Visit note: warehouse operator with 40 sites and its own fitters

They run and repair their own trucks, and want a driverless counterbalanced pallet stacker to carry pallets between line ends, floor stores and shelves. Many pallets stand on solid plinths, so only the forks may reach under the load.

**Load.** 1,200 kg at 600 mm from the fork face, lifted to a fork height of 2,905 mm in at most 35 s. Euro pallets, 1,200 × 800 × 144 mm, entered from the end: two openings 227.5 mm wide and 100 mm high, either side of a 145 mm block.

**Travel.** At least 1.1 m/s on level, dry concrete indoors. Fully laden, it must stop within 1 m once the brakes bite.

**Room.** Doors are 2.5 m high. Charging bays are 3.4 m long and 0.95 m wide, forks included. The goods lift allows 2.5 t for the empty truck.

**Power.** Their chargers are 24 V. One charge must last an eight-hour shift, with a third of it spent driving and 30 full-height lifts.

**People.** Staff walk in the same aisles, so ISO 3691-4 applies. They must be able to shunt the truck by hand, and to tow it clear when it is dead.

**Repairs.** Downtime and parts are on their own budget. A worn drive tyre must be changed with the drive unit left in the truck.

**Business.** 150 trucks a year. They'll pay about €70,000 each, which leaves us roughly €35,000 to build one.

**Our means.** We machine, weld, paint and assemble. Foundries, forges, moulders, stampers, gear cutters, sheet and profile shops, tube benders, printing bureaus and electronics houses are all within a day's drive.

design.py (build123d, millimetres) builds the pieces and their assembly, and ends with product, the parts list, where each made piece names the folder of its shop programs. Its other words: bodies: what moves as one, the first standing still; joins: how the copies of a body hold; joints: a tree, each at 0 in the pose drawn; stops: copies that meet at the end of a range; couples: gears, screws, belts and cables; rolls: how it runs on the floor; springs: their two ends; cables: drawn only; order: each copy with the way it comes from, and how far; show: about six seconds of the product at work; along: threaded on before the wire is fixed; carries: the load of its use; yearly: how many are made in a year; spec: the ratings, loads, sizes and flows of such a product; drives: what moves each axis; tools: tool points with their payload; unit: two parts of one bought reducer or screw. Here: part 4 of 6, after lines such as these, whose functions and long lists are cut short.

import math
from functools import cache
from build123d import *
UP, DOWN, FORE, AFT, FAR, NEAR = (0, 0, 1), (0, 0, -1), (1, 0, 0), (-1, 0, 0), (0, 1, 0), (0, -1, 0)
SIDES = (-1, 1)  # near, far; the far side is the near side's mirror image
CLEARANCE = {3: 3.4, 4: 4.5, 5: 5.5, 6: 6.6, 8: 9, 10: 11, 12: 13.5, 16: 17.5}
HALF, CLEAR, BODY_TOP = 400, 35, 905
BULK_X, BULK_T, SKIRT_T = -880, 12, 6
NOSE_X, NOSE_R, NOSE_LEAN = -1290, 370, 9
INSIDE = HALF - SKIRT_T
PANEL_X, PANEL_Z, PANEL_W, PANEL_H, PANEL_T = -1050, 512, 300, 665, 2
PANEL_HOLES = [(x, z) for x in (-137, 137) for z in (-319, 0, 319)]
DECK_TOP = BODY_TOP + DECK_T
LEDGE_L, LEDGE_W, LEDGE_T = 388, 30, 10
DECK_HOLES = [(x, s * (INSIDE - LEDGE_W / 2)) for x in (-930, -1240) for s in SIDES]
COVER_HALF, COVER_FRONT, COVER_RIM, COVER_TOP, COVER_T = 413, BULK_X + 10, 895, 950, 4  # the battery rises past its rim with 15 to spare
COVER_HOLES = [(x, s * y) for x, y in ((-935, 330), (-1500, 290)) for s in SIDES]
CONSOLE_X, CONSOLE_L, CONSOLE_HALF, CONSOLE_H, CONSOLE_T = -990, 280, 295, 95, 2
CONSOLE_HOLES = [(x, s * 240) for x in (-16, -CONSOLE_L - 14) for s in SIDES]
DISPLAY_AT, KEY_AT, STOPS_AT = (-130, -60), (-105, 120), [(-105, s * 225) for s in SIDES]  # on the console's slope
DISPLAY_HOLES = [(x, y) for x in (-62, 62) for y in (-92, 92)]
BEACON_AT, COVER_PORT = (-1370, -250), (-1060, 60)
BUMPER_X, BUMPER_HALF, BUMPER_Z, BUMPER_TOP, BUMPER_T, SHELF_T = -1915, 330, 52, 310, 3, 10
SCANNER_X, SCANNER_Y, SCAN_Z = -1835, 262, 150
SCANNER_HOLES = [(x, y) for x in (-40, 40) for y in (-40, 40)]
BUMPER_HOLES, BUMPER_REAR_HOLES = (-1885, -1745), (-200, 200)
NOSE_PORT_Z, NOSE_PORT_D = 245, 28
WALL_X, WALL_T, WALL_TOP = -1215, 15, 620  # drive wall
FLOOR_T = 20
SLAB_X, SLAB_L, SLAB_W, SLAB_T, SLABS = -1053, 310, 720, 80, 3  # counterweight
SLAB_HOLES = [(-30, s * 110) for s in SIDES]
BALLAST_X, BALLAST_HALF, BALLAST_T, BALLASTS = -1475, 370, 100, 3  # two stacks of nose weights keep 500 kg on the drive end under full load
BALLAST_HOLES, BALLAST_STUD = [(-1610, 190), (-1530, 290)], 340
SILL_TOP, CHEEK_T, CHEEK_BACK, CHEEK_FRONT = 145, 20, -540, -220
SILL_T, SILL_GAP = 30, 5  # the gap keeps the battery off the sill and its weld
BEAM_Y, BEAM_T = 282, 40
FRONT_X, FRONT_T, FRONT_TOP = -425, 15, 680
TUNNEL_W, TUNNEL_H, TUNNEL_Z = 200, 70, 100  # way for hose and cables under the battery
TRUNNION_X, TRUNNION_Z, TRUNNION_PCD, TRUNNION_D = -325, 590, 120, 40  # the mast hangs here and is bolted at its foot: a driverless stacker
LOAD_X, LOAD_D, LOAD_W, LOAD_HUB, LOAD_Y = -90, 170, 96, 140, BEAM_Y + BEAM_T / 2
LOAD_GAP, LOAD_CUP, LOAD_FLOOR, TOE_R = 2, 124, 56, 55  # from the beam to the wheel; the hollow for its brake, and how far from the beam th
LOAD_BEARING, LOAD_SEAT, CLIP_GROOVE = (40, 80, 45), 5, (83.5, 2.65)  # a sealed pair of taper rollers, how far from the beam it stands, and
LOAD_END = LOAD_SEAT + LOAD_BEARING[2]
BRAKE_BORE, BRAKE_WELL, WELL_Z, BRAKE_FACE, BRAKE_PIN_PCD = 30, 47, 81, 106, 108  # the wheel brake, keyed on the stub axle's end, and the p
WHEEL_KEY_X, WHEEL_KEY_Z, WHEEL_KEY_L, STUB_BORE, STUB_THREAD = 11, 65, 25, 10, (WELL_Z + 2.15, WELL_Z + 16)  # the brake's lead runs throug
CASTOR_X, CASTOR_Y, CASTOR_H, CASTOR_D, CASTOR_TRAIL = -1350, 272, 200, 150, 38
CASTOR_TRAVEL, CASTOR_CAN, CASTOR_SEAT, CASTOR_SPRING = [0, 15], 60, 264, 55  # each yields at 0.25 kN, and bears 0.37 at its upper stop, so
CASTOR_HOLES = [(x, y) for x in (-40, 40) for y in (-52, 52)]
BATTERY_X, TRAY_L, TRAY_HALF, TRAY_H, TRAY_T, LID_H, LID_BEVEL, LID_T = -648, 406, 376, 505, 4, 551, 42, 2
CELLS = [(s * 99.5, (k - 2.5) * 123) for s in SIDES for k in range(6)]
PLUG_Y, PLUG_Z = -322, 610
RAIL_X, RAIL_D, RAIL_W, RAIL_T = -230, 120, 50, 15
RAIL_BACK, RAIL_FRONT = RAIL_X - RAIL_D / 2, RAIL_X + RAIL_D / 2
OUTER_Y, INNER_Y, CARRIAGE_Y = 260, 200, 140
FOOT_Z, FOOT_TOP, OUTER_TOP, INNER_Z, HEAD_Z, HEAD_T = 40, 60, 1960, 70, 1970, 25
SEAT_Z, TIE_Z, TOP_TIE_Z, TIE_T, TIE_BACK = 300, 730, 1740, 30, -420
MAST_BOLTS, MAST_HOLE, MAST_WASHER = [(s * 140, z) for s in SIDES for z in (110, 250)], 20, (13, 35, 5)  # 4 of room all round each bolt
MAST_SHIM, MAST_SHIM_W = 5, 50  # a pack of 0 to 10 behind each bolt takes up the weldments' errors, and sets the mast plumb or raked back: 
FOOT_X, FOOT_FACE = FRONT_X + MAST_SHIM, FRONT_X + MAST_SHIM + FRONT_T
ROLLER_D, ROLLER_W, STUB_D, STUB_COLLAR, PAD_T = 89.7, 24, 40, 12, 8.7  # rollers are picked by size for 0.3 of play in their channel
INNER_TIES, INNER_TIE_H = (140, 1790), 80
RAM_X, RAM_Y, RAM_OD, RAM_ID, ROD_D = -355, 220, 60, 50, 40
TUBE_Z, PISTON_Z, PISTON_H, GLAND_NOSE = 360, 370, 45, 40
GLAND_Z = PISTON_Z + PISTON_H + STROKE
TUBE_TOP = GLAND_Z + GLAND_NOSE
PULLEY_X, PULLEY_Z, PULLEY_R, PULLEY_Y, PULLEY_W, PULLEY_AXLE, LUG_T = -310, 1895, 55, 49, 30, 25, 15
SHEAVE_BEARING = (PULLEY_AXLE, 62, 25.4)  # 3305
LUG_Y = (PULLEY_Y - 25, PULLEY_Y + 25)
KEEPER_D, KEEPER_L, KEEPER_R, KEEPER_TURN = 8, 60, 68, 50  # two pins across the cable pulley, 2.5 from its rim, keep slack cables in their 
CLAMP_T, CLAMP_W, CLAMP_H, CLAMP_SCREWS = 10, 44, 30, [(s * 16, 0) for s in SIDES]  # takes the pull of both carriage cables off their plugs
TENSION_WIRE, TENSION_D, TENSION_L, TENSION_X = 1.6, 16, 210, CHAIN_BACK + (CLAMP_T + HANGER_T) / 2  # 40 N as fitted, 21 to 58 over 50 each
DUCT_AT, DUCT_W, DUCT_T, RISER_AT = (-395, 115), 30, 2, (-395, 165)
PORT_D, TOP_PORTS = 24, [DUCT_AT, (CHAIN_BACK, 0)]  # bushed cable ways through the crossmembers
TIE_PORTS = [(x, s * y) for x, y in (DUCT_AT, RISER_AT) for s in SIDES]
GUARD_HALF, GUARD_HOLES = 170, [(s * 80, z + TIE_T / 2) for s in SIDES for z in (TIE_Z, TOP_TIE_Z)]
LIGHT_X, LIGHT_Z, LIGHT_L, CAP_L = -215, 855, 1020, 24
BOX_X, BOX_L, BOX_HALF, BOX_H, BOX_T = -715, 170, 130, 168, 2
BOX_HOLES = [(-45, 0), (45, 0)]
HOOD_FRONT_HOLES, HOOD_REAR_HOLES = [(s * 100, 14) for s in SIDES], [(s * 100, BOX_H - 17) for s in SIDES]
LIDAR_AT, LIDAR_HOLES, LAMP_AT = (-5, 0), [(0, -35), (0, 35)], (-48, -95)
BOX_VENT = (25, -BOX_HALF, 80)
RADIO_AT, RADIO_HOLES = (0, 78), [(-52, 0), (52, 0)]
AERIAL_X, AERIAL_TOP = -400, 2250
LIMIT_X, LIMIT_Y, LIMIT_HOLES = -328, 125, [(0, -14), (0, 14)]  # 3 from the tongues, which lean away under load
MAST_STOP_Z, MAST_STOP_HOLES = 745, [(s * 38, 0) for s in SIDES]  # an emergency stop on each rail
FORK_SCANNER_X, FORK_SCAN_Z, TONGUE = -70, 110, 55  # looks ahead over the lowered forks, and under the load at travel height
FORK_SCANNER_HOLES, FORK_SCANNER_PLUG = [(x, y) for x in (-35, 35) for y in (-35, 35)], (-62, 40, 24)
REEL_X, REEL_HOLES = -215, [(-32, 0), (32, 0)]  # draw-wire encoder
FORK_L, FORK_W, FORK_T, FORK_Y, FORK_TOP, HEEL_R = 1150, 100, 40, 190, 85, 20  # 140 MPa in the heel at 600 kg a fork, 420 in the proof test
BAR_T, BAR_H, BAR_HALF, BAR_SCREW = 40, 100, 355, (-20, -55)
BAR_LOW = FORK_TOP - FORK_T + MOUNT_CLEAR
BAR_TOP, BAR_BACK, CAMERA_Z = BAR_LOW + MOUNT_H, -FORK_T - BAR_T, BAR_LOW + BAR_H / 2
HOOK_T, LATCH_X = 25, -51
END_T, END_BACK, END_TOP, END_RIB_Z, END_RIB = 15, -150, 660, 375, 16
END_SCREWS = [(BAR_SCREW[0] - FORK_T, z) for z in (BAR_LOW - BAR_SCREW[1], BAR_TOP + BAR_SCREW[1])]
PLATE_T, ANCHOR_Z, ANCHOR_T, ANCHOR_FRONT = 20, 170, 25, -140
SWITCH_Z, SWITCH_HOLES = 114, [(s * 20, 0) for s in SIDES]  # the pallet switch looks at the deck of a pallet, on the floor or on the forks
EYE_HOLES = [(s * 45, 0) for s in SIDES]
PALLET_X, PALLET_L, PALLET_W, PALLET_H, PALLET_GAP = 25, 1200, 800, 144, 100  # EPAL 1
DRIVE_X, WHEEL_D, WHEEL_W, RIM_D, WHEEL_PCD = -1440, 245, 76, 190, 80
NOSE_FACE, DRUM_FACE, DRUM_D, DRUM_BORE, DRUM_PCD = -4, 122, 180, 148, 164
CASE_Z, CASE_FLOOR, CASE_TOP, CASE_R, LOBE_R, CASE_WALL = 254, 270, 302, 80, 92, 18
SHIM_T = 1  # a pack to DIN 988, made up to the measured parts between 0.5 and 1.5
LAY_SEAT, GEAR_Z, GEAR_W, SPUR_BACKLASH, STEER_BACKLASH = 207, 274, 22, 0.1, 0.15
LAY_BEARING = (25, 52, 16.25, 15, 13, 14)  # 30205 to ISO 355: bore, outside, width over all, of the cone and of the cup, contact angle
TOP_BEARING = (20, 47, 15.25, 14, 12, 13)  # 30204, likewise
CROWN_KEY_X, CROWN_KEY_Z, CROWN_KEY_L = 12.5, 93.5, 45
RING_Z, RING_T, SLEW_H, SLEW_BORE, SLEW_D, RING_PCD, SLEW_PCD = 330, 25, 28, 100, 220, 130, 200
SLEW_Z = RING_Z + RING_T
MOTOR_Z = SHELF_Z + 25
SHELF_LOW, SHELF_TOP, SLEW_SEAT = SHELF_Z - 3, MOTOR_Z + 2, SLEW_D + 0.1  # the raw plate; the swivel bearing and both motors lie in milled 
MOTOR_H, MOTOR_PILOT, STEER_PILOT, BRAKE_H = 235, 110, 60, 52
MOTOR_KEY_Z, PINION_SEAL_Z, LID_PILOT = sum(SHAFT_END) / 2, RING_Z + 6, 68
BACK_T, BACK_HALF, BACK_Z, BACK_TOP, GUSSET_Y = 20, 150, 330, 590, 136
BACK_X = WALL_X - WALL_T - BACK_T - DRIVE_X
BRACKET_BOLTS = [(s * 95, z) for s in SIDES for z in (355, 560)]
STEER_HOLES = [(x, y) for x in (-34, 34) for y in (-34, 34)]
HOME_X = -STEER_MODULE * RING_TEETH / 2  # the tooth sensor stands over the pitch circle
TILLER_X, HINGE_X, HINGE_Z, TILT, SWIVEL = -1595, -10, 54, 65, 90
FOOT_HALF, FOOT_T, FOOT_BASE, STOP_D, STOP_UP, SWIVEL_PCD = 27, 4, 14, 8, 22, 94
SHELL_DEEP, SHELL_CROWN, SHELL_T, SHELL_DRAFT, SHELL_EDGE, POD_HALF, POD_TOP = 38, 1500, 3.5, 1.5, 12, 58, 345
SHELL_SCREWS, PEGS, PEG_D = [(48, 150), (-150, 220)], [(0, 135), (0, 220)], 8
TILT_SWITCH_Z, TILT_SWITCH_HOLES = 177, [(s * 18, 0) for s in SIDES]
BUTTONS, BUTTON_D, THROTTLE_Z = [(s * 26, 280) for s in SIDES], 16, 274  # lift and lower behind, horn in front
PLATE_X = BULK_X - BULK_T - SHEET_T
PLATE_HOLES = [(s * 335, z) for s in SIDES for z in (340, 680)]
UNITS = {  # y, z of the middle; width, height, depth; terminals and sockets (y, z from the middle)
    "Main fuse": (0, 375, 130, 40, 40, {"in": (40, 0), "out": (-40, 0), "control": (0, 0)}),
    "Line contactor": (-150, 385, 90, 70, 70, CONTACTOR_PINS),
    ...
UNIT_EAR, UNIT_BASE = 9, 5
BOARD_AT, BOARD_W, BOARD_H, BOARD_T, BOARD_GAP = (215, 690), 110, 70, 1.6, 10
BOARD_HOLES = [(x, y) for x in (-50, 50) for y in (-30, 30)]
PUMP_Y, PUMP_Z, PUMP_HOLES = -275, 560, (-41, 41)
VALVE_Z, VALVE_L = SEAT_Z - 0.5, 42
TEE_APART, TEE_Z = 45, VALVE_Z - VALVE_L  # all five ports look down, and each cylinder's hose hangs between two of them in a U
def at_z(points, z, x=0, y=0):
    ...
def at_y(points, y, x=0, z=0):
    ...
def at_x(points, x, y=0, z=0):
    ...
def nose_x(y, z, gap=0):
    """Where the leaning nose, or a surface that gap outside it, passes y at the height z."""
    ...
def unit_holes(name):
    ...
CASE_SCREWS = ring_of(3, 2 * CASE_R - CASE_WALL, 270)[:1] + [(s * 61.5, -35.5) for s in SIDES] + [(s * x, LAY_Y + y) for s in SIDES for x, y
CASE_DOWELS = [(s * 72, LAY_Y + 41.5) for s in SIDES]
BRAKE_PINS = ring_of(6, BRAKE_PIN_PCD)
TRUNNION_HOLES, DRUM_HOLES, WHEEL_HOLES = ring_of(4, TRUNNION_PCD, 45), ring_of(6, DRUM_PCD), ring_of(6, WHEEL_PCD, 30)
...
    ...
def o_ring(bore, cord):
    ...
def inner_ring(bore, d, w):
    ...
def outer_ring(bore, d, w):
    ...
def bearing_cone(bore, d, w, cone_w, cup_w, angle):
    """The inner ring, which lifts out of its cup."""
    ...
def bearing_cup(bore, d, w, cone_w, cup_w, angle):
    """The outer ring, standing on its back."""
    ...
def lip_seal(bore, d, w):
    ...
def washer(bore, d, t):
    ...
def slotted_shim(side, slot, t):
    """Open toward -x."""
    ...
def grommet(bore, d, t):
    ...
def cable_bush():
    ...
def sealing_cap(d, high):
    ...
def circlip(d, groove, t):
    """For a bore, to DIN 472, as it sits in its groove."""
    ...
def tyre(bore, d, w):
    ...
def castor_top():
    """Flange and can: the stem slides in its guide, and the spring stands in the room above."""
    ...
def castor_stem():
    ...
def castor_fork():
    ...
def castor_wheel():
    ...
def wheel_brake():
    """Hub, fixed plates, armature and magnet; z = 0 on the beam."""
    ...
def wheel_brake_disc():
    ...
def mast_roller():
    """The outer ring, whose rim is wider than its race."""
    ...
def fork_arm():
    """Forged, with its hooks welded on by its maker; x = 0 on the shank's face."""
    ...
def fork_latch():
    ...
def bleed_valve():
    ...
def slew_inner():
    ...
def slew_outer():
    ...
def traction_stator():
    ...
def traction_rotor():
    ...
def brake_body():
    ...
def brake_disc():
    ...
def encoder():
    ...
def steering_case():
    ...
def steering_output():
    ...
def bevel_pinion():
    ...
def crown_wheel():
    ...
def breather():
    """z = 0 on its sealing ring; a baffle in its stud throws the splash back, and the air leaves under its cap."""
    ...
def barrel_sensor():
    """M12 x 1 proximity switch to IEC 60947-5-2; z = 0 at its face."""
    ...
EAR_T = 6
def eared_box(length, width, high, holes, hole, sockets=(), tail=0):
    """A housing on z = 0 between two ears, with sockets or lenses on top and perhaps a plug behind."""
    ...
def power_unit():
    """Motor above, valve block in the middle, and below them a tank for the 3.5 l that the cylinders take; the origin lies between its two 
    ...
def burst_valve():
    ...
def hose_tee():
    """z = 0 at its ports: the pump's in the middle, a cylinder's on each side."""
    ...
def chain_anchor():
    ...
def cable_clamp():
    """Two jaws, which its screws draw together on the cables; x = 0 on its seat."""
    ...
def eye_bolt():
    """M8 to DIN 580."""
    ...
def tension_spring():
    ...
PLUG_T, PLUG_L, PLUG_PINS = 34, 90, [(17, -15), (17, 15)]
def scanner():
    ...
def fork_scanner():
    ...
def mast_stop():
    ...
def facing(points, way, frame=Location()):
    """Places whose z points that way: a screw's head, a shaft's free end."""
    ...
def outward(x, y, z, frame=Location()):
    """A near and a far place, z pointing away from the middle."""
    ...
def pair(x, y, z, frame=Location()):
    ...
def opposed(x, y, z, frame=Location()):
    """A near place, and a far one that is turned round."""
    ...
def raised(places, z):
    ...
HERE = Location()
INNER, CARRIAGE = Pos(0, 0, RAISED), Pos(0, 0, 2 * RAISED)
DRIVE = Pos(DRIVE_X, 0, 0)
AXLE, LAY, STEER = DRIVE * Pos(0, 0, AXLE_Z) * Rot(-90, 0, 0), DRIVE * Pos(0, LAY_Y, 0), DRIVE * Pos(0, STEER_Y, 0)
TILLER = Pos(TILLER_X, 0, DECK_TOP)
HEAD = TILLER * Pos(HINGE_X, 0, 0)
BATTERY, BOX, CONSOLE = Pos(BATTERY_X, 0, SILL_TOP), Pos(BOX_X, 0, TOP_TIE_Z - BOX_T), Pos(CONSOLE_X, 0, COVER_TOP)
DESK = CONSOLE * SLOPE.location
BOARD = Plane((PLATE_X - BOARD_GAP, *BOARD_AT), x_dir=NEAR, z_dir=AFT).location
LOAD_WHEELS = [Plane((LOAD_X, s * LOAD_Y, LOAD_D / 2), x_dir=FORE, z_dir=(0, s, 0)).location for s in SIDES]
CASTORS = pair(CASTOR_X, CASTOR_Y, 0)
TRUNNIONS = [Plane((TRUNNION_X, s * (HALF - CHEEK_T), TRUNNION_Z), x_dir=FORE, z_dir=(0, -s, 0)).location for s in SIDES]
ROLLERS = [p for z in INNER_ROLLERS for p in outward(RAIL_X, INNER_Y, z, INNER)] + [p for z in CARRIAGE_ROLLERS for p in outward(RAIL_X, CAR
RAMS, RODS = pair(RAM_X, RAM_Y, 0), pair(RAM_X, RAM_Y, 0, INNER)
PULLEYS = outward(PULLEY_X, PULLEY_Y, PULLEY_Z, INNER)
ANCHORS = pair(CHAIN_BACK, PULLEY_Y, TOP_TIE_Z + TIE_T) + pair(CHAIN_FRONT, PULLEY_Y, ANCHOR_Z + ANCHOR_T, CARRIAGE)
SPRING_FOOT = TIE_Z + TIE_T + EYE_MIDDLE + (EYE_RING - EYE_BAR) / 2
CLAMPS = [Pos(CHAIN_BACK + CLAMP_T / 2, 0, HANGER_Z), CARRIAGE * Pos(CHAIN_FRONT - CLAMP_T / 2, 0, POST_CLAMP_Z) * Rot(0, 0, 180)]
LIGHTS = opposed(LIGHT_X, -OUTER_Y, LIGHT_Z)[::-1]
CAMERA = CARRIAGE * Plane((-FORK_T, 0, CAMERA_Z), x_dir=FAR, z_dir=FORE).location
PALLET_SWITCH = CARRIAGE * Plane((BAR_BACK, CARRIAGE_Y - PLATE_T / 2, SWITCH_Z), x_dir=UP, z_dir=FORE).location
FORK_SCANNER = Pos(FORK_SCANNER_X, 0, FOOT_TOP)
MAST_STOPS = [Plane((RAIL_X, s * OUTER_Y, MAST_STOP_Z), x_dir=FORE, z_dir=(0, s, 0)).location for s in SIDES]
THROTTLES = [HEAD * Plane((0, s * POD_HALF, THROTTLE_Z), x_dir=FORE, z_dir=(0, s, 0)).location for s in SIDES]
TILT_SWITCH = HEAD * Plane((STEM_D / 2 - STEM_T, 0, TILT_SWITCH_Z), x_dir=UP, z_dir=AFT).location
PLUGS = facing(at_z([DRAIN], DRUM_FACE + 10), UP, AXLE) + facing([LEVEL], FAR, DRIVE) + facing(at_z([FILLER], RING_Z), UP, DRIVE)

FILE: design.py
NOSE_PORT = Pos(nose_x(0, NOSE_PORT_Z), 0, NOSE_PORT_Z) * Rot(0, 90 + NOSE_LEAN, 0)
BOX_WALL = BOX_L / 2 - 2 * BOX_T
SHELLS = [HEAD, HEAD * Rot(0, 0, 180)]
LIMITS = [Pos(LIMIT_X, s * LIMIT_Y, TOP_TIE_Z) * Rot(180, 0, 0) for s in SIDES]

PANEL_PARTS = [*[DESK * Pos(*p) for p in (*STOPS_AT, KEY_AT)], Pos(*BEACON_AT, COVER_TOP), BOX * Pos(*LAMP_AT, BOX_H), *facing([BOX_VENT], NEAR, BOX)]
PALLET = CARRIAGE * Pos(PALLET_X, 0, FORK_TOP - PALLET_GAP)
BRAKE_Z = MOTOR_Z + MOTOR_H
BALLAST_Z = [CLEAR + FLOOR_T + k * BALLAST_T for k in range(BALLASTS + 1)]

PLACES = {
    # chassis
    "Bulkhead": [Pos(BULK_X, 0, 0)],
    "Floor": [Pos((WALL_X + BULK_X - BULK_T) / 2, 0, CLEAR)],
    "Drive wall": [Pos(WALL_X, 0, 0)],
    "Skirt": [HERE],
    "Nose floor": [Pos(0, 0, CLEAR)],
    "Castor plate": [CASTORS[0] * Pos(0, 0, CASTOR_H + 12) * Rot(180, 0, 0), CASTORS[1] * Pos(0, 0, CASTOR_H)],
    "Ledge": pair(BULK_X - BULK_T - LEDGE_L / 2, INSIDE - LEDGE_W / 2, BODY_TOP - LEDGE_T / 2),
    "Scanner shelf": [Pos(0, 0, BUMPER_Z)],
    "Tow eye": [TOW_EYE],
    "Beam": pair(0, BEAM_Y, 0),
    "Battery wall": [Pos(FRONT_X, 0, 0)],
    "Cheek": pair(0, HALF - CHEEK_T / 2, 0),
    "Sill": pair(0, HALF - CHEEK_T - SILL_T / 2, 0),
    "Cable tray": [Pos(BULK_X, 0, TUNNEL_Z - TUNNEL_H / 2)],
    "Stub axle": LOAD_WHEELS,
    "Trunnion": TRUNNIONS,
    "Trunnion screw": [p for t in TRUNNIONS for p in facing(at_z(TRUNNION_HOLES, -CHEEK_T), DOWN, t)],
    "Counterweight": [Pos(SLAB_X, 0, CLEAR + FLOOR_T + k * SLAB_T) for k in range(SLABS)],
    "Counterweight bolt": facing(at_z(SLAB_HOLES, CLEAR + FLOOR_T + SLABS * SLAB_T, SLAB_X), UP),
    "Nose weight": [Pos(0, 0, z) * Rot(180, 0, 0) for z in BALLAST_Z[1:]] + [Pos(0, 0, z) for z in BALLAST_Z[:-1]],
    "Nose weight stud": facing(at_z(mirrored(BALLAST_HOLES), CLEAR + BALLAST_STUD), UP),
    "Nose weight nut": facing(at_z(mirrored(BALLAST_HOLES), BALLAST_Z[-1]), UP),
    "Nose grommet": [NOSE_PORT],
    # load wheels and castors
    "Load hub": LOAD_WHEELS,
    "Load tyre": raised(LOAD_WHEELS, LOAD_GAP),
    "Load bearing inner": raised(LOAD_WHEELS, LOAD_SEAT),
    "Load bearing outer": raised(LOAD_WHEELS, LOAD_SEAT),
    "Wheel circlip": raised(LOAD_WHEELS, LOAD_END),
    "Load spacer": LOAD_WHEELS,
    "Wheel cap": raised(LOAD_WHEELS, BRAKE_FACE - 4),
    "Wheel brake": LOAD_WHEELS,
    "Wheel brake disc": LOAD_WHEELS,
    "Wheel key": [w * Pos(WHEEL_KEY_X, 0, WHEEL_KEY_Z) for w in LOAD_WHEELS],
    "Wheel washer": raised(LOAD_WHEELS, WELL_Z),
    "Wheel nut": raised(LOAD_WHEELS, WELL_Z + 4),
    "Brake pin": [p for w in LOAD_WHEELS for p in facing(at_z(BRAKE_PINS, LOAD_FLOOR - 10), UP, w)],
    "Castor top": CASTORS,
    "Castor stem": CASTORS,
    "Castor spring": raised(CASTORS, CASTOR_SEAT),
    "Castor fork": CASTORS,
    "Castor wheel": [c * Pos(-CASTOR_TRAIL, 0, CASTOR_D / 2) * Rot(90, 0, 0) for c in CASTORS],
    "Castor screw": [p for c in CASTORS for p in facing(at_z(CASTOR_HOLES, CASTOR_H - 6), DOWN, c)],
    # drive unit
    "Gear case": [DRIVE],
    "Lay shim": [LAY * Pos(0, 0, LAY_SEAT - SHIM_T)],
    "Lay bearing inner": [LAY * Pos(0, 0, LAY_SEAT)],
    "Lay bearing outer": [LAY * Pos(0, 0, LAY_SEAT)],
    "Bevel pinion": [LAY],
    "Crown wheel": [AXLE],
    "Lay key": [LAY * Pos(8.5, 0, GEAR_Z + 14)],
    "Lay gear": [LAY * Pos(0, 0, GEAR_Z)],
    "Top bearing inner": facing([(0, 0, CASE_TOP + TOP_BEARING[2])], DOWN, LAY),
    "Top bearing outer": facing([(0, 0, CASE_TOP + TOP_BEARING[2])], DOWN, LAY),
    "Top shim": [LAY * Pos(0, 0, CASE_TOP + TOP_SEAT - SHIM_T)],
    "Case dowel": facing(at_z(CASE_DOWELS, CASE_TOP - 10), UP, DRIVE),
    "Case lid": [DRIVE],
    "Case screw": facing(at_z(CASE_SCREWS, RING_Z - 9), UP, DRIVE),
    "Ring gear": [DRIVE * Pos(0, 0, RING_Z)],
    "Pinion seal": [DRIVE * Pos(0, 0, PINION_SEAL_Z + 7) * Rot(180, 0, 0)],
    "Swivel inner": [DRIVE * Pos(0, 0, SLEW_Z)],
    "Swivel outer": [DRIVE * Pos(0, 0, SLEW_Z)],
    "Ring screw": facing(at_z(RING_HOLES, SLEW_Z + RING_T - 10.5), UP, DRIVE),
    "Axle bearing inner": [AXLE * Pos(0, 0, 5.75)],
    "Axle bearing outer": [AXLE * Pos(0, 0, 5.75)],
    "Axle seal": [AXLE * Pos(0, 0, NOSE_FACE + 1)],
    "Wheel shaft": [AXLE],
    "Shaft spacer": [AXLE * Pos(0, 0, 24)],
    "Crown key": [AXLE * Pos(CROWN_KEY_X, 0, CROWN_KEY_Z)],
    "Crown shim": [AXLE * Pos(0, 0, DRUM_FACE - 2 - SHIM_T)],
    "Drum cover": [AXLE],
    "Drum seal": [AXLE * Pos(0, 0, DRUM_FACE - 4.9)],
    "Drum screw": facing(at_z(DRUM_HOLES, DRUM_FACE + 10), UP, AXLE),
    "Plug washer": PLUGS,
    "Oil plug": raised(PLUGS[:2], 1),
    "Breather": raised(PLUGS[2:], 1),
    "Cover bearing inner": [AXLE * Pos(0, 0, DRUM_FACE - 2)],
    "Cover bearing outer": [AXLE * Pos(0, 0, DRUM_FACE - 2)],
    "Axle cap": [AXLE * Pos(0, 0, DRUM_FACE + 15.25)] + outward(PULLEY_X, AXLE_HALF, PULLEY_Z, INNER),
    "Axle cap screw": [AXLE * Pos(0, 0, DRUM_FACE + 23.25)] + outward(PULLEY_X, AXLE_HALF + 8, PULLEY_Z, INNER),
    "Sealing cap": [AXLE * Pos(0, 0, DRUM_FACE + 28)],
    "Wheel centre": [AXLE],
    "Drive tyre": [AXLE * Pos(0, 0, -WHEEL_W / 2)],
    "Wheel screw": facing(at_z(WHEEL_HOLES, -32), DOWN, AXLE),
    "Bracket shelf": [DRIVE],
    "Bracket back": [DRIVE * Pos(BACK_X, 0, 0)],
    "Bracket gusset": pair(BACK_X, GUSSET_Y, SHELF_TOP, DRIVE),
    "Swivel screw": facing(at_z(SLEW_HOLES, MOTOR_Z), UP, DRIVE),
    "Traction stator": [DRIVE * Pos(0, 0, MOTOR_Z)],
    "Traction rotor": [DRIVE * Pos(0, 0, MOTOR_Z)],
    "Motor pinion": [DRIVE * Pos(0, 0, GEAR_Z)],
    "Motor key": [DRIVE * Pos(6.5, 0, MOTOR_KEY_Z)],
    "Pinion screw": facing([(0, 0, GEAR_Z - 1 + PINION_WELL[1])], DOWN, DRIVE),
    "Motor screw": facing(at_z(MOTOR_HOLES, MOTOR_Z + 12), UP, DRIVE),
    "Brake": [DRIVE * Pos(0, 0, BRAKE_Z)],
    "Brake disc": [DRIVE * Pos(0, 0, BRAKE_Z)],
    "Brake key": [DRIVE * Pos(6.5, 0, BRAKE_Z + 10)],
    "Brake screw": facing(at_z(BRAKE_HOLES, BRAKE_Z + BRAKE_H), UP, DRIVE),
    "Encoder": [DRIVE * Pos(0, 0, BRAKE_Z + BRAKE_H)],
    "Encoder screw": facing(at_z(ENCODER_HOLES, BRAKE_Z + BRAKE_H + 3), UP, DRIVE),
    "Steering motor": [STEER * Pos(0, 0, MOTOR_Z)],
    "Steering output": [STEER * Pos(0, 0, MOTOR_Z)],
    "Steering key": [STEER * Pos(6.5, 0, RING_Z + 13)],
    "Steering pinion": [STEER * Pos(0, 0, RING_Z - 0.5)],
    "Shaft cap": facing([(0, 0, RING_Z - 0.5)], DOWN, STEER),
    "Shaft cap screw": facing([(0, 0, RING_Z - 6.5)], DOWN, STEER),
    "Steering screw": facing(at_z(STEER_HOLES, MOTOR_Z + 10), UP, STEER),
    "Steering sensor": [DRIVE * Pos(HOME_X, 0, SLEW_Z + 2)],
    "Bracket bolt": facing(at_x(BRACKET_BOLTS, WALL_X), FORE),
    # outer mast and cylinders
    "Mast foot": [Pos(0, 0, FOOT_Z)],
    "Foot wall": [Pos(FOOT_X, 0, 0)],
    "Near rail": opposed(RAIL_X, OUTER_Y, FOOT_TOP)[:1],
    "Far rail": opposed(RAIL_X, OUTER_Y, FOOT_TOP)[1:],
    "Ram seat": [Pos(0, 0, SEAT_Z)],
    "Mid tie": [Pos(0, 0, TIE_Z)],
    "Top tie": [Pos(0, 0, TOP_TIE_Z)],
    "Mast hook": pair(TRUNNION_X, OUTER_Y + PLATE_T / 2, TRUNNION_Z),
    "Cable duct": [Pos(*DUCT_AT, TIE_Z + TIE_T)],
    "Sensor arm": [Pos(TIE_BACK, 0, TOP_TIE_Z)],
    "Mast shim": [Plane((FRONT_X, y, z), x_dir=UP if z > TUNNEL_Z + TUNNEL_H else (0, -y, 0), z_dir=FORE).location for y, z in MAST_BOLTS],
    "Mast washer": facing(at_x(MAST_BOLTS, FOOT_FACE), FORE),
    "Mast bolt": facing(at_x(MAST_BOLTS, FOOT_FACE + MAST_WASHER[2]), FORE),
    "Tie grommet": facing(at_z(TIE_PORTS, SEAT_Z + TIE_T) + at_z(TOP_PORTS, TOP_TIE_Z + TIE_T), UP) + facing(at_z(TIE_PORTS, TIE_Z), DOWN),
    "Mast guard": [Pos(TIE_BACK, 0, 0)],
    "Guard screw": facing(at_x(GUARD_HOLES, TIE_BACK - 2), AFT),
    "Cylinder foot": raised(RAMS, SEAT_Z + TIE_T),
    "Cylinder tube": raised(RAMS, TUBE_Z),
    "Cylinder collar": raised(RAMS, TUBE_TOP),
    "Gland": raised(RAMS, GLAND_Z),
    "Gland seal": raised(RAMS, GLAND_Z + GLAND_GROOVE + 2.1),
    "Guide bush": raised(RAMS, GLAND_Z + 0.5),
    "Rod seal": raised(RAMS, GLAND_Z + SEAL_GROOVE + 0.5),
    "Wiper": raised(RAMS, GLAND_Z + GLAND_H - WIPER[2]),
    "Bleed valve": facing([(RAM_X - COLLAR_D / 2, s * RAM_Y, TUBE_TOP + BLEED_Z) for s in SIDES], AFT),
    "Cylinder rod": raised(RODS, HEAD_Z - ROD_L),
    "Piston": raised(RODS, PISTON_Z),
    "Piston screw": facing([(RAM_X, s * RAM_Y, PISTON_Z + PISTON_WELL) for s in SIDES], DOWN, INNER),
    "Guide ring": raised(RODS, PISTON_Z + GUIDE_RING_Z + 0.1),
    "Rod screw": raised(RODS, HEAD_Z + HEAD_T),
    "Port seal": raised(RAMS, VALVE_Z),
    "Burst valve": raised(RAMS, VALVE_Z),
    "Hose tee": [Pos(FOOT_FACE, 0, TEE_Z)],
    "Tee screw": facing(at_x(TEE_HOLES, FOOT_FACE + 8), FORE),
    "Power unit": [Pos(WALL_X, PUMP_Y, PUMP_Z)],
    "Power unit screw": facing([(WALL_X - WALL_T, PUMP_Y + y, PUMP_Z) for y in PUMP_HOLES], AFT),
    # inner mast
    "Inner rail": opposed(RAIL_X, INNER_Y, INNER_Z, INNER),
    "Inner tie": [INNER * Pos(RAIL_BACK - RAIL_T / 2, 0, z) * Rot(turn, 0, 0) for z, turn in zip(INNER_TIES, (180, 0))],
    "Mast head": [INNER * Pos(0, 0, HEAD_Z)],
    "Pulley lug": [p for y in LUG_Y for p in pair(PULLEY_X, y, PULLEY_Z, INNER)],
    "Pulley axle": facing([(PULLEY_X, 0, PULLEY_Z)], FAR, INNER),
    "Chain pulley": PULLEYS,
    "Pulley bearing inner": raised(PULLEYS, -SHEAVE_BEARING[2] / 2),
    "Pulley bearing outer": raised(PULLEYS, -SHEAVE_BEARING[2] / 2),
    "Pulley spacer": raised(PULLEYS, -SHEAVE_BEARING[2] / 2 - SPACER_L) + raised(PULLEYS, SHEAVE_BEARING[2] / 2),
    "Cable pulley": facing([(PULLEY_X, 0, PULLEY_Z)], FAR, INNER),
    "Keeper pin": facing(at_y(KEEPERS, -KEEPER_L / 2, PULLEY_X, PULLEY_Z), FAR, INNER),
    "Spring eye": [Pos(TENSION_X, 0, TIE_Z + TIE_T)],
    "Cable spring": [Pos(TENSION_X, 0, SPRING_FOOT)],
    "Spring hanger": CLAMPS[:1],
    "Roller stub": ROLLERS,
    "Mast roller inner": raised(ROLLERS, STUB_COLLAR),
    "Mast roller outer": raised(ROLLERS, STUB_COLLAR),
    "Thrust pad": raised(ROLLERS, STUB_COLLAR + ROLLER_W),
    "Pad screw": raised(ROLLERS, STUB_COLLAR + ROLLER_W + PAD_T - PAD_WEAR),
    "Chain anchor": ANCHORS,
    "Anchor nut": ANCHORS + raised(ANCHORS[:2], -TIE_T - 14.8) + raised(ANCHORS[2:], -ANCHOR_T - 14.8),
    # carriage and forks
    "Roller plate": pair(0, CARRIAGE_Y - PLATE_T / 2, 0, CARRIAGE),
    "Anchor plate": [CARRIAGE * Pos(0, 0, ANCHOR_Z)],
    "Clamp post": CLAMPS[1:],
    "Cable clamp": CLAMPS,
    "Clamp screw": [p for clamp in CLAMPS for p in facing(at_x(CLAMP_SCREWS, -CLAMP_T), AFT, clamp)],
    "Carriage bar": [CARRIAGE * Pos(-FORK_T, 0, BAR_LOW) * Rot(180, 0, 0)],
    "Hook bar": [CARRIAGE * Pos(-FORK_T, 0, BAR_TOP)],
    "End plate": pair(0, BAR_HALF + END_T / 2, 0, CARRIAGE),
    "End rib": pair(0, BAR_HALF + END_T + END_RIB / 2, END_RIB_Z, CARRIAGE),
    "End screw": [p for x, z in END_SCREWS for p in outward(x, BAR_HALF + END_T, z, CARRIAGE)],
    "Fork latch": pair(LATCH_X, FORK_Y, BAR_TOP + HOOK_T, CARRIAGE),
    "Fork arm": pair(0, FORK_Y, 0, CARRIAGE),
    # sensors and lights
    "Pallet camera": [CAMERA],
    "Pallet switch": [PALLET_SWITCH],
    "Eye screw": facing(at_z(EYE_HOLES, EAR_T), UP, CAMERA),
    "Pallet switch screw": facing(at_z(SWITCH_HOLES, EAR_T), UP, PALLET_SWITCH),
    "Height encoder": [Pos(REEL_X, 0, FOOT_TOP)],
    "Height encoder screw": facing(at_z(REEL_HOLES, FOOT_TOP + EAR_T, REEL_X), UP),
    "Limit switch": LIMITS,
    "Limit switch screw": [p for limit in LIMITS for p in facing(at_z(LIMIT_HOLES, EAR_T), UP, limit)],
    "Mast stop": MAST_STOPS,
    "Mast stop screw": [p for stop in MAST_STOPS for p in facing(at_z(MAST_STOP_HOLES, EAR_T), UP, stop)],
    "Fork scanner": [FORK_SCANNER],
    "Fork scanner screw": facing(at_z(FORK_SCANNER_HOLES, FOOT_Z, FORK_SCANNER_X), DOWN),
    "Scanner": opposed(SCANNER_X, SCANNER_Y, BUMPER_Z + SHELF_T),
    "Scanner screw": [p for s in SIDES for p in facing(at_z(SCANNER_HOLES, BUMPER_Z, SCANNER_X, s * SCANNER_Y), DOWN)],
    "Scanner hood": [HERE],
    "Scanner hood screw": [p for x in BUMPER_HOLES for p in outward(x, BUMPER_HALF, BUMPER_Z + SHELF_T / 2)] + facing([(BUMPER_X, y, BUMPER_Z + SHELF_T / 2) for y in BUMPER_REAR_HOLES], AFT),
    "Light rail": LIGHTS,
    "Light strip": LIGHTS,
    "Diffuser": LIGHTS,
    "Light cap": LIGHTS + [p * Pos(0, 0, LIGHT_L) * Rot(0, 180, 0) for p in LIGHTS],
    "Light screw": [p for z in LIGHT_SCREWS for p in outward(LIGHT_X, OUTER_Y + 3, z)],
    "Light cap screw": [p for z in CAP_SCREWS for p in outward(LIGHT_X, OUTER_Y + 5, z)],
    "Sensor box": [BOX],
    "Box nut": facing(at_x(HOOD_REAR_HOLES, -BOX_WALL), FORE, BOX) + facing(at_x(HOOD_FRONT_HOLES, BOX_WALL), AFT, BOX),
    "Sensor box screw": facing(at_z(BOX_HOLES, 0), DOWN, BOX),
    "Radio": [BOX * Pos(*RADIO_AT, BOX_T)],
    "Radio screw": facing(at_z(RADIO_HOLES, 0, *RADIO_AT), DOWN, BOX),
    "Sensor hood": [BOX],
    "Sensor hood screw": facing(at_x(HOOD_REAR_HOLES, -BOX_L / 2), AFT, BOX) + facing(at_x(HOOD_FRONT_HOLES, BOX_L / 2), FORE, BOX),
    "Lidar": [BOX * Pos(*LIDAR_AT, BOX_H)],
    "Lidar screw": facing(at_z(LIDAR_HOLES, BOX_H - BOX_T, *LIDAR_AT), DOWN, BOX),
    "Signal lamp": PANEL_PARTS[4:5],
    "Box vent": PANEL_PARTS[5:],
    "Aerial": [Pos(AERIAL_X, 0, TOP_TIE_Z + TIE_T)],
    # battery and electrics
    "Battery tray": [BATTERY],
    "Tray wall": [BATTERY * Pos(s * (TRAY_L - TRAY_T) / 2, 0, 0) for s in SIDES],
    "Cell": facing(at_z(CELLS, TRAY_T), UP, BATTERY),
    "Battery lid": [BATTERY * Pos(0, 0, LID_H)],
    "Lid trim": [BATTERY * Pos(0, 0, LID_H)],
    "Battery socket": [Pos(FRONT_X, PLUG_Y, PLUG_Z)],
    "Battery plug": [Pos(FRONT_X, PLUG_Y, PLUG_Z)],
    "Socket screw": facing(at_x(PLUG_HOLES, FRONT_X + PLUG_T), FORE),
    "Mounting plate": [Pos(PLATE_X, 0, 0)],
    "Mounting screw": facing(at_x(PLATE_HOLES, PLATE_X), AFT),
    "Main fuse": [Pos(PLATE_X, *UNITS["Main fuse"][:2])],
    "Line contactor": [Pos(PLATE_X, *UNITS["Line contactor"][:2])],
    "Safety contactor": [Pos(PLATE_X, *UNITS["Safety contactor"][:2])],
    "Pump controller": [Pos(PLATE_X, *UNITS["Pump controller"][:2])],
    "Traction controller": [Pos(PLATE_X, *UNITS["Traction controller"][:2])],
    "Steering controller": [Pos(PLATE_X, *UNITS["Steering controller"][:2])],
    "Steering fuse": [Pos(PLATE_X, *UNITS["Steering fuse"][:2])],
    "Converter fuse": [Pos(PLATE_X, *UNITS["Converter fuse"][:2])],
    "Converter": [Pos(PLATE_X, *UNITS["Converter"][:2])],
    "Safety controller": [Pos(PLATE_X, *UNITS["Safety controller"][:2])],
    "Computer": [Pos(PLATE_X, *UNITS["Computer"][:2])],
    "Network switch": [Pos(PLATE_X, *UNITS["Network switch"][:2])],
    "Horn": [Pos(PLATE_X, *UNITS["Horn"][:2])],
    "Unit screw": facing([p for name, (y, z, *rest) in UNITS.items() for p in at_x(unit_holes(name), PLATE_X - UNIT_BASE, y, z)], AFT),
    "Board spacer": facing(at_z(BOARD_HOLES, -BOARD_GAP), UP, BOARD),
    "Signal board": [BOARD],
    "Board screw": facing(at_z(BOARD_HOLES, BOARD_T), UP, BOARD),
    # covers
    "Side panel": pair(PANEL_X, HALF + PANEL_T / 2, PANEL_Z),
    "Panel screw": [p for x, z in PANEL_HOLES for p in outward(PANEL_X + x, HALF + PANEL_T, PANEL_Z + z)],
    "Nose hatch": [HERE],
    "Hatch screw": HATCH_SCREWS,
    "Deck": [Pos(0, 0, BODY_TOP)],
    "Deck screw": facing(at_z(DECK_HOLES, DECK_TOP), UP),
    "Cover spacer": facing(at_z(COVER_HOLES, DECK_TOP), UP),
    "Top cover": [HERE],
    "Cover washer": facing(at_z(COVER_HOLES, COVER_TOP), UP),
    "Cover screw": facing(at_z(COVER_HOLES, COVER_TOP + 1.6), UP),
    "Cover plug": facing(at_z(DECK_HOLES, COVER_TOP), UP),
    "Console": [CONSOLE],
    "Console nut": facing(at_z(CONSOLE_HOLES, CONSOLE_T), UP, CONSOLE) + facing(at_z(DISPLAY_HOLES, -CONSOLE_T, *DISPLAY_AT), DOWN, DESK),
    "Console washer": facing(at_z(CONSOLE_HOLES, COVER_TOP - COVER_T, CONSOLE_X), DOWN),
    "Console screw": facing(at_z(CONSOLE_HOLES, COVER_TOP - COVER_T - 1, CONSOLE_X), DOWN),
    "Display": [DESK * Pos(*DISPLAY_AT)],
    "Display screw": facing(at_z(DISPLAY_HOLES, 5, *DISPLAY_AT), UP, DESK),
    "Stop button": PANEL_PARTS[:2],
    "Key switch": PANEL_PARTS[2:3],
    "Beacon": PANEL_PARTS[3:4],
    "Panel nut": [p * Pos(0, 0, -t - 6) for p, t in zip(PANEL_PARTS, (CONSOLE_T, CONSOLE_T, CONSOLE_T, COVER_T, BOX_T, BOX_T))],
    # tiller
    "Swivel housing": [TILLER],
    "Housing screw": facing(at_z(SWIVEL_HOLES, 10), UP, TILLER),
    "Swivel stop": facing(at_z(SWIVEL_STOPS, 0), UP, TILLER),
    "Tiller bearing inner": [TILLER * Pos(0, 0, z) for z in (-2, -40)],
    "Tiller bearing outer": [TILLER * Pos(0, 0, z) for z in (-2, -40)],
    "Swivel shaft": [TILLER],
    "Lock nut": [TILLER * Pos(0, 0, -48)],
    "Tiller sensor": [TILLER * Pos(0, 0, -54)],
    "Tiller sensor screw": facing(at_z(SENSOR_HOLES, -54), DOWN, TILLER),
    "Tiller foot": [TILLER],
    "Tiller cheek": pair(0, FOOT_HALF - FOOT_T / 2, 0, TILLER),
    "Tilt stop": facing(at_y(TILT_STOPS, -27.5), FAR, TILLER),
    "Hinge pin": facing([(HINGE_X, -27.5, HINGE_Z)], FAR, TILLER),
    "Tiller spring": [HEAD * Pos(0, 0, HINGE_Z)],
    "Tiller stem": [HEAD],
    "Tilt switch": [TILT_SWITCH],
    "Tilt switch screw": facing(at_z(TILT_SWITCH_HOLES, EAR_T), UP, TILT_SWITCH),
    "Tiller shell": SHELLS,
    "Grip": [HEAD],
    "Shell screw": [p for s in SHELLS for p in facing(at_x(SHELL_SCREWS, SHELL_T), FORE, s)],
    "Belly switch": [HEAD * Pos(0, 0, POD_TOP)],
    "Throttle": THROTTLES,
    "Throttle wing": THROTTLES,
    "Thumb button": [p for s in SHELLS for p in facing(at_x(BUTTONS, SHELL_DEEP), FORE, s)],
    # what it carries
    "Pallet": [PALLET],
    "Load": [PALLET * Pos(0, 0, PALLET_H)],
}


if __name__ == "__main__":
    assembly = Compound(children=[
        *[place * make_bulkhead() for place in PLACES["Bulkhead"]],  # Bulkhead
        *[place * make_floor() for place in PLACES["Floor"]],  # Floor
        *[place * make_drive_wall() for place in PLACES["Drive wall"]],  # Drive wall
        *[place * make_skirt() for place in PLACES["Skirt"]],  # Skirt
        *[place * make_nose_floor() for place in PLACES["Nose floor"]],  # Nose floor
        *[place * make_castor_plate() for place in PLACES["Castor plate"]],  # Castor plate

        *[place * make_ledge() for place in PLACES["Ledge"]],  # Ledge
        *[place * make_scanner_shelf() for place in PLACES["Scanner shelf"]],  # Scanner shelf
        *[place * make_tow_eye() for place in PLACES["Tow eye"]],  # Tow eye
        *[place * make_beam() for place in PLACES["Beam"]],  # Beam
        *[place * make_battery_wall() for place in PLACES["Battery wall"]],  # Battery wall
        *[place * make_cheek() for place in PLACES["Cheek"]],  # Cheek
        *[place * make_sill() for place in PLACES["Sill"]],  # Sill
        *[place * make_cable_tray() for place in PLACES["Cable tray"]],  # Cable tray
        *[place * make_stub_axle() for place in PLACES["Stub axle"]],  # Stub axle
        *[place * make_trunnion() for place in PLACES["Trunnion"]],  # Trunnion
        *[place * bolt(12, 40) for place in PLACES["Trunnion screw"]],  # Trunnion screw
        *[place * make_counterweight() for place in PLACES["Counterweight"]],  # Counterweight
        *[place * bolt(16, 260) for place in PLACES["Counterweight bolt"]],  # Counterweight bolt
        *[place * make_nose_weight() for place in PLACES["Nose weight"]],  # Nose weight
        *[place * threaded_rod(16, BALLAST_STUD) for place in PLACES["Nose weight stud"]],  # Nose weight stud
        *[place * nut(16, 24, 14.8) for place in PLACES["Nose weight nut"]],  # Nose weight nut
        *[place * grommet(22, NOSE_PORT_D, SKIRT_T) for place in PLACES["Nose grommet"]],  # Nose grommet
        *[place * make_load_hub() for place in PLACES["Load hub"]],  # Load hub
        *[place * tyre(LOAD_HUB, LOAD_D, LOAD_W) for place in PLACES["Load tyre"]],  # Load tyre
        *[place * inner_ring(*LOAD_BEARING) for place in PLACES["Load bearing inner"]],  # Load bearing inner
        *[place * outer_ring(*LOAD_BEARING) for place in PLACES["Load bearing outer"]],  # Load bearing outer
        *[place * circlip(LOAD_BEARING[1], CLIP_GROOVE[0], 2.5) for place in PLACES["Wheel circlip"]],  # Wheel circlip
        *[place * make_load_spacer() for place in PLACES["Load spacer"]],  # Load spacer
        *[place * sealing_cap(BRAKE_WELL, 4) for place in PLACES["Wheel cap"]],  # Wheel cap
        *[place * wheel_brake() for place in PLACES["Wheel brake"]],  # Wheel brake
        *[place * wheel_brake_disc() for place in PLACES["Wheel brake disc"]],  # Wheel brake disc
        *[place * key(8, 7, WHEEL_KEY_L) for place in PLACES["Wheel key"]],  # Wheel key
        *[place * washer(21, 37, 4) for place in PLACES["Wheel washer"]],  # Wheel washer
        *[place * nut(20, 30, 10) for place in PLACES["Wheel nut"]],  # Wheel nut
        *[place * dowel(6, 28) for place in PLACES["Brake pin"]],  # Brake pin
        *[place * castor_top() for place in PLACES["Castor top"]],  # Castor top
        *[place * castor_stem() for place in PLACES["Castor stem"]],  # Castor stem
        *[place * washer(36, 44, CASTOR_SPRING) for place in PLACES["Castor spring"]],  # Castor spring
        *[place * castor_fork() for place in PLACES["Castor fork"]],  # Castor fork
        *[place * castor_wheel() for place in PLACES["Castor wheel"]],  # Castor wheel
        *[place * cap_screw(8, 16) for place in PLACES["Castor screw"]],  # Castor screw
        *[place * make_gear_case() for place in PLACES["Gear case"]],  # Gear case
        *[place * washer(42, 51.9, SHIM_T) for place in PLACES["Lay shim"]],  # Lay shim
        *[place * bearing_cone(*LAY_BEARING) for place in PLACES["Lay bearing inner"]],  # Lay bearing inner
        *[place * bearing_cup(*LAY_BEARING) for place in PLACES["Lay bearing outer"]],  # Lay bearing outer
        *[place * bevel_pinion() for place in PLACES["Bevel pinion"]],  # Bevel pinion
        *[place * crown_wheel() for place in PLACES["Crown wheel"]],  # Crown wheel
        *[place * key(8, 7, 22) for place in PLACES["Lay key"]],  # Lay key
        *[place * make_lay_gear() for place in PLACES["Lay gear"]],  # Lay gear
        *[place * bearing_cone(*TOP_BEARING) for place in PLACES["Top bearing inner"]],  # Top bearing inner
        *[place * bearing_cup(*TOP_BEARING) for place in PLACES["Top bearing outer"]],  # Top bearing outer
        *[place * washer(37, 46.9, SHIM_T) for place in PLACES["Top shim"]],  # Top shim
        *[place * dowel(6, 20) for place in PLACES["Case dowel"]],  # Case dowel
        *[place * make_case_lid() for place in PLACES["Case lid"]],  # Case lid
        *[place * cap_screw(8, 35) for place in PLACES["Case screw"]],  # Case screw
        *[place * make_ring_gear() for place in PLACES["Ring gear"]],  # Ring gear
        *[place * lip_seal(40, 62, 7) for place in PLACES["Pinion seal"]],  # Pinion seal
        *[place * slew_inner() for place in PLACES["Swivel inner"]],  # Swivel inner
        *[place * slew_outer() for place in PLACES["Swivel outer"]],  # Swivel outer
        *[place * cap_screw(10, 55) for place in PLACES["Ring screw"]],  # Ring screw
        *[place * inner_ring(35, 72, 18.25) for place in PLACES["Axle bearing inner"]],  # Axle bearing inner
        *[place * outer_ring(35, 72, 18.25) for place in PLACES["Axle bearing outer"]],  # Axle bearing outer
        *[place * lip_seal(45, 72, 8) for place in PLACES["Axle seal"]],  # Axle seal
        *[place * make_wheel_shaft() for place in PLACES["Wheel shaft"]],  # Wheel shaft
        *[place * make_shaft_spacer() for place in PLACES["Shaft spacer"]],  # Shaft spacer
        *[place * key(10, 8, CROWN_KEY_L) for place in PLACES["Crown key"]],  # Crown key
        *[place * washer(30.1, 42, SHIM_T) for place in PLACES["Crown shim"]],  # Crown shim
        *[place * make_drum_cover() for place in PLACES["Drum cover"]],  # Drum cover
        *[place * o_ring(143, 3) for place in PLACES["Drum seal"]],  # Drum seal
        *[place * cap_screw(6, 20) for place in PLACES["Drum screw"]],  # Drum screw
        *[place * washer(10.2, 15.9, 1) for place in PLACES["Plug washer"]],  # Plug washer
        *[place * cap_screw(10, 16) for place in PLACES["Oil plug"]],  # Oil plug
        *[place * breather() for place in PLACES["Breather"]],  # Breather
        *[place * inner_ring(30, 62, 17.25) for place in PLACES["Cover bearing inner"]],  # Cover bearing inner
        *[place * outer_ring(30, 62, 17.25) for place in PLACES["Cover bearing outer"]],  # Cover bearing outer
        *[place * make_axle_cap() for place in PLACES["Axle cap"]],  # Axle cap
        *[place * sunk_screw(10, 25) for place in PLACES["Axle cap screw"]],  # Axle cap screw
        *[place * sealing_cap(62, 7) for place in PLACES["Sealing cap"]],  # Sealing cap
        *[place * make_wheel_centre() for place in PLACES["Wheel centre"]],  # Wheel centre
        *[place * tyre(RIM_D, WHEEL_D, WHEEL_W) for place in PLACES["Drive tyre"]],  # Drive tyre
        *[place * cap_screw(10, 25) for place in PLACES["Wheel screw"]],  # Wheel screw
        *[place * make_bracket_shelf() for place in PLACES["Bracket shelf"]],  # Bracket shelf
        *[place * make_bracket_back() for place in PLACES["Bracket back"]],  # Bracket back
        *[place * make_bracket_gusset() for place in PLACES["Bracket gusset"]],  # Bracket gusset
        *[place * cap_screw(8, 45) for place in PLACES["Swivel screw"]],  # Swivel screw
        *[place * traction_stator() for place in PLACES["Traction stator"]],  # Traction stator
        *[place * traction_rotor() for place in PLACES["Traction rotor"]],  # Traction rotor
        *[place * make_motor_pinion() for place in PLACES["Motor pinion"]],  # Motor pinion
        *[place * key(6, 6, 20) for place in PLACES["Motor key"]],  # Motor key
        *[place * cap_screw(6, 55) for place in PLACES["Pinion screw"]],  # Pinion screw
        *[place * cap_screw(10, 35) for place in PLACES["Motor screw"]],  # Motor screw
        *[place * brake_body() for place in PLACES["Brake"]],  # Brake
        *[place * brake_disc() for place in PLACES["Brake disc"]],  # Brake disc
        *[place * key(6, 6, 16) for place in PLACES["Brake key"]],  # Brake key
        *[place * cap_screw(6, 60) for place in PLACES["Brake screw"]],  # Brake screw
        *[place * encoder() for place in PLACES["Encoder"]],  # Encoder
        *[place * cap_screw(4, 10) for place in PLACES["Encoder screw"]],  # Encoder screw
        *[place * steering_case() for place in PLACES["Steering motor"]],  # Steering motor
        *[place * steering_output() for place in PLACES["Steering output"]],  # Steering output
        *[place * key(6, 6, 20) for place in PLACES["Steering key"]],  # Steering key
        *[place * make_steering_pinion() for place in PLACES["Steering pinion"]],  # Steering pinion
        *[place * make_shaft_cap() for place in PLACES["Shaft cap"]],  # Shaft cap
        *[place * sunk_screw(6, 20) for place in PLACES["Shaft cap screw"]],  # Shaft cap screw
        *[place * cap_screw(6, 25) for place in PLACES["Steering screw"]],  # Steering screw
        *[place * barrel_sensor() for place in PLACES["Steering sensor"]],  # Steering sensor
        *[place * bolt(16, 35) for place in PLACES["Bracket bolt"]],  # Bracket bolt
        *[place * make_mast_foot() for place in PLACES["Mast foot"]],  # Mast foot
        *[place * make_foot_wall() for place in PLACES["Foot wall"]],  # Foot wall
        *[place * make_near_rail() for place in PLACES["Near rail"]],  # Near rail
        *[place * make_far_rail() for place in PLACES["Far rail"]],  # Far rail
        *[place * make_ram_seat() for place in PLACES["Ram seat"]],  # Ram seat
        *[place * make_mid_tie() for place in PLACES["Mid tie"]],  # Mid tie
        *[place * make_top_tie() for place in PLACES["Top tie"]],  # Top tie
        *[place * make_mast_hook() for place in PLACES["Mast hook"]],  # Mast hook
        *[place * make_cable_duct() for place in PLACES["Cable duct"]],  # Cable duct
        *[place * make_sensor_arm() for place in PLACES["Sensor arm"]],  # Sensor arm
        *[place * slotted_shim(MAST_SHIM_W, 13, MAST_SHIM) for place in PLACES["Mast shim"]],  # Mast shim
        *[place * washer(*MAST_WASHER) for place in PLACES["Mast washer"]],  # Mast washer
        *[place * bolt(12, 40) for place in PLACES["Mast bolt"]],  # Mast bolt
        *[place * cable_bush() for place in PLACES["Tie grommet"]],  # Tie grommet
        *[place * make_mast_guard() for place in PLACES["Mast guard"]],  # Mast guard
        *[place * button_screw(6, 12) for place in PLACES["Guard screw"]],  # Guard screw
        *[place * make_cylinder_foot() for place in PLACES["Cylinder foot"]],  # Cylinder foot
        *[place * make_cylinder_tube() for place in PLACES["Cylinder tube"]],  # Cylinder tube
        *[place * make_cylinder_collar() for place in PLACES["Cylinder collar"]],  # Cylinder collar
        *[place * make_gland() for place in PLACES["Gland"]],  # Gland
        *[place * o_ring(59, 3) for place in PLACES["Gland seal"]],  # Gland seal
        *[place * make_sleeve(ROD_D + 0.08, *GUIDE_BUSH[1:]) for place in PLACES["Guide bush"]],  # Guide bush
        *[place * washer(ROD_D - 1, ROD_SEAL[1], 5.3) for place in PLACES["Rod seal"]],  # Rod seal
        *[place * lip_seal(*WIPER) for place in PLACES["Wiper"]],  # Wiper
        *[place * bleed_valve() for place in PLACES["Bleed valve"]],  # Bleed valve
        *[place * make_cylinder_rod() for place in PLACES["Cylinder rod"]],  # Cylinder rod
        *[place * make_piston() for place in PLACES["Piston"]],  # Piston
        *[place * cap_screw(12, 30) for place in PLACES["Piston screw"]],  # Piston screw
        *[place * washer(GUIDE_RING[0], GUIDE_RING[1] - 0.1, GUIDE_RING[2] - 0.2) for place in PLACES["Guide ring"]],  # Guide ring
        *[place * bolt(12, 45) for place in PLACES["Rod screw"]],  # Rod screw
        *[place * washer(18.7, 26, 1.5) for place in PLACES["Port seal"]],  # Port seal
        *[place * burst_valve() for place in PLACES["Burst valve"]],  # Burst valve
        *[place * hose_tee() for place in PLACES["Hose tee"]],  # Hose tee
        *[place * cap_screw(6, 20) for place in PLACES["Tee screw"]],  # Tee screw
        *[place * power_unit() for place in PLACES["Power unit"]],  # Power unit
        *[place * cap_screw(10, 30) for place in PLACES["Power unit screw"]],  # Power unit screw
        *[place * make_inner_rail() for place in PLACES["Inner rail"]],  # Inner rail
        *[place * make_inner_tie() for place in PLACES["Inner tie"]],  # Inner tie
        *[place * make_mast_head() for place in PLACES["Mast head"]],  # Mast head
        *[place * make_pulley_lug() for place in PLACES["Pulley lug"]],  # Pulley lug
        *[place * make_pulley_axle() for place in PLACES["Pulley axle"]],  # Pulley axle
        *[place * make_chain_pulley() for place in PLACES["Chain pulley"]],  # Chain pulley
        *[place * inner_ring(*SHEAVE_BEARING) for place in PLACES["Pulley bearing inner"]],  # Pulley bearing inner
        *[place * outer_ring(*SHEAVE_BEARING) for place in PLACES["Pulley bearing outer"]],  # Pulley bearing outer
        *[place * make_pulley_spacer() for place in PLACES["Pulley spacer"]],  # Pulley spacer
        *[place * make_cable_pulley() for place in PLACES["Cable pulley"]],  # Cable pulley
        *[place * dowel(KEEPER_D, KEEPER_L) for place in PLACES["Keeper pin"]],  # Keeper pin
        *[place * eye_bolt() for place in PLACES["Spring eye"]],  # Spring eye
        *[place * tension_spring() for place in PLACES["Cable spring"]],  # Cable spring
        *[place * make_spring_hanger() for place in PLACES["Spring hanger"]],  # Spring hanger
        *[place * make_roller_stub() for place in PLACES["Roller stub"]],  # Roller stub
        *[place * inner_ring(STUB_D, ROLLER_D, ROLLER_W) for place in PLACES["Mast roller inner"]],  # Mast roller inner
        *[place * mast_roller() for place in PLACES["Mast roller outer"]],  # Mast roller outer
        *[place * make_thrust_pad() for place in PLACES["Thrust pad"]],  # Thrust pad
        *[place * sunk_screw(8, 20) for place in PLACES["Pad screw"]],  # Pad screw
        *[place * chain_anchor() for place in PLACES["Chain anchor"]],  # Chain anchor
        *[place * nut(16, 24, 14.8) for place in PLACES["Anchor nut"]],  # Anchor nut
        *[place * make_roller_plate() for place in PLACES["Roller plate"]],  # Roller plate
        *[place * make_anchor_plate() for place in PLACES["Anchor plate"]],  # Anchor plate
        *[place * make_clamp_post() for place in PLACES["Clamp post"]],  # Clamp post
        *[place * cable_clamp() for place in PLACES["Cable clamp"]],  # Cable clamp
        *[place * cap_screw(5, 16) for place in PLACES["Clamp screw"]],  # Clamp screw
        *[place * make_carriage_bar() for place in PLACES["Carriage bar"]],  # Carriage bar
        *[place * make_hook_bar() for place in PLACES["Hook bar"]],  # Hook bar
        *[place * make_end_plate() for place in PLACES["End plate"]],  # End plate
        *[place * make_end_rib() for place in PLACES["End rib"]],  # End rib
        *[place * bolt(12, 35) for place in PLACES["End screw"]],  # End screw
        *[place * fork_latch() for place in PLACES["Fork latch"]],  # Fork latch
        *[place * fork_arm() for place in PLACES["Fork arm"]],  # Fork arm
        *[place * eared_box(76, 44, 32, tuple(EYE_HOLES), 5.5, ((-20, 0), (20, 0)), 15) for place in PLACES["Pallet camera"]],  # Pallet camera
        *[place * eared_box(28, 16, 20, tuple(SWITCH_HOLES), CLEARANCE[4], ((0, 0),)) for place in PLACES["Pallet switch"]],  # Pallet switch
        *[place * cap_screw(5, 16) for place in PLACES["Eye screw"]],  # Eye screw
        *[place * cap_screw(4, 12) for place in PLACES["Pallet switch screw"]],  # Pallet switch screw
        *[place * eared_box(50, 56, 72, tuple(REEL_HOLES), 5.5, ((0, 0),)) for place in PLACES["Height encoder"]],  # Height encoder
        *[place * cap_screw(5, 16) for place in PLACES["Height encoder screw"]],  # Height encoder screw
        *[place * eared_box(40, 16, 22, tuple(LIMIT_HOLES), 5.5) for place in PLACES["Limit switch"]],  # Limit switch
        *[place * cap_screw(5, 16) for place in PLACES["Limit switch screw"]],  # Limit switch screw
        *[place * mast_stop() for place in PLACES["Mast stop"]],  # Mast stop
        *[place * cap_screw(4, 12) for place in PLACES["Mast stop screw"]],  # Mast stop screw
        *[place * fork_scanner() for place in PLACES["Fork scanner"]],  # Fork scanner
        *[place * button_screw(5, 30) for place in PLACES["Fork scanner screw"]],  # Fork scanner screw
        *[place * scanner() for place in PLACES["Scanner"]],  # Scanner
        *[place * button_screw(5, 20) for place in PLACES["Scanner screw"]],  # Scanner screw
        *[place * make_scanner_hood() for place in PLACES["Scanner hood"]],  # Scanner hood
        *[place * button_screw(5, 12) for place in PLACES["Scanner hood screw"]],  # Scanner hood screw
        *[place * make_light_rail() for place in PLACES["Light rail"]],  # Light rail
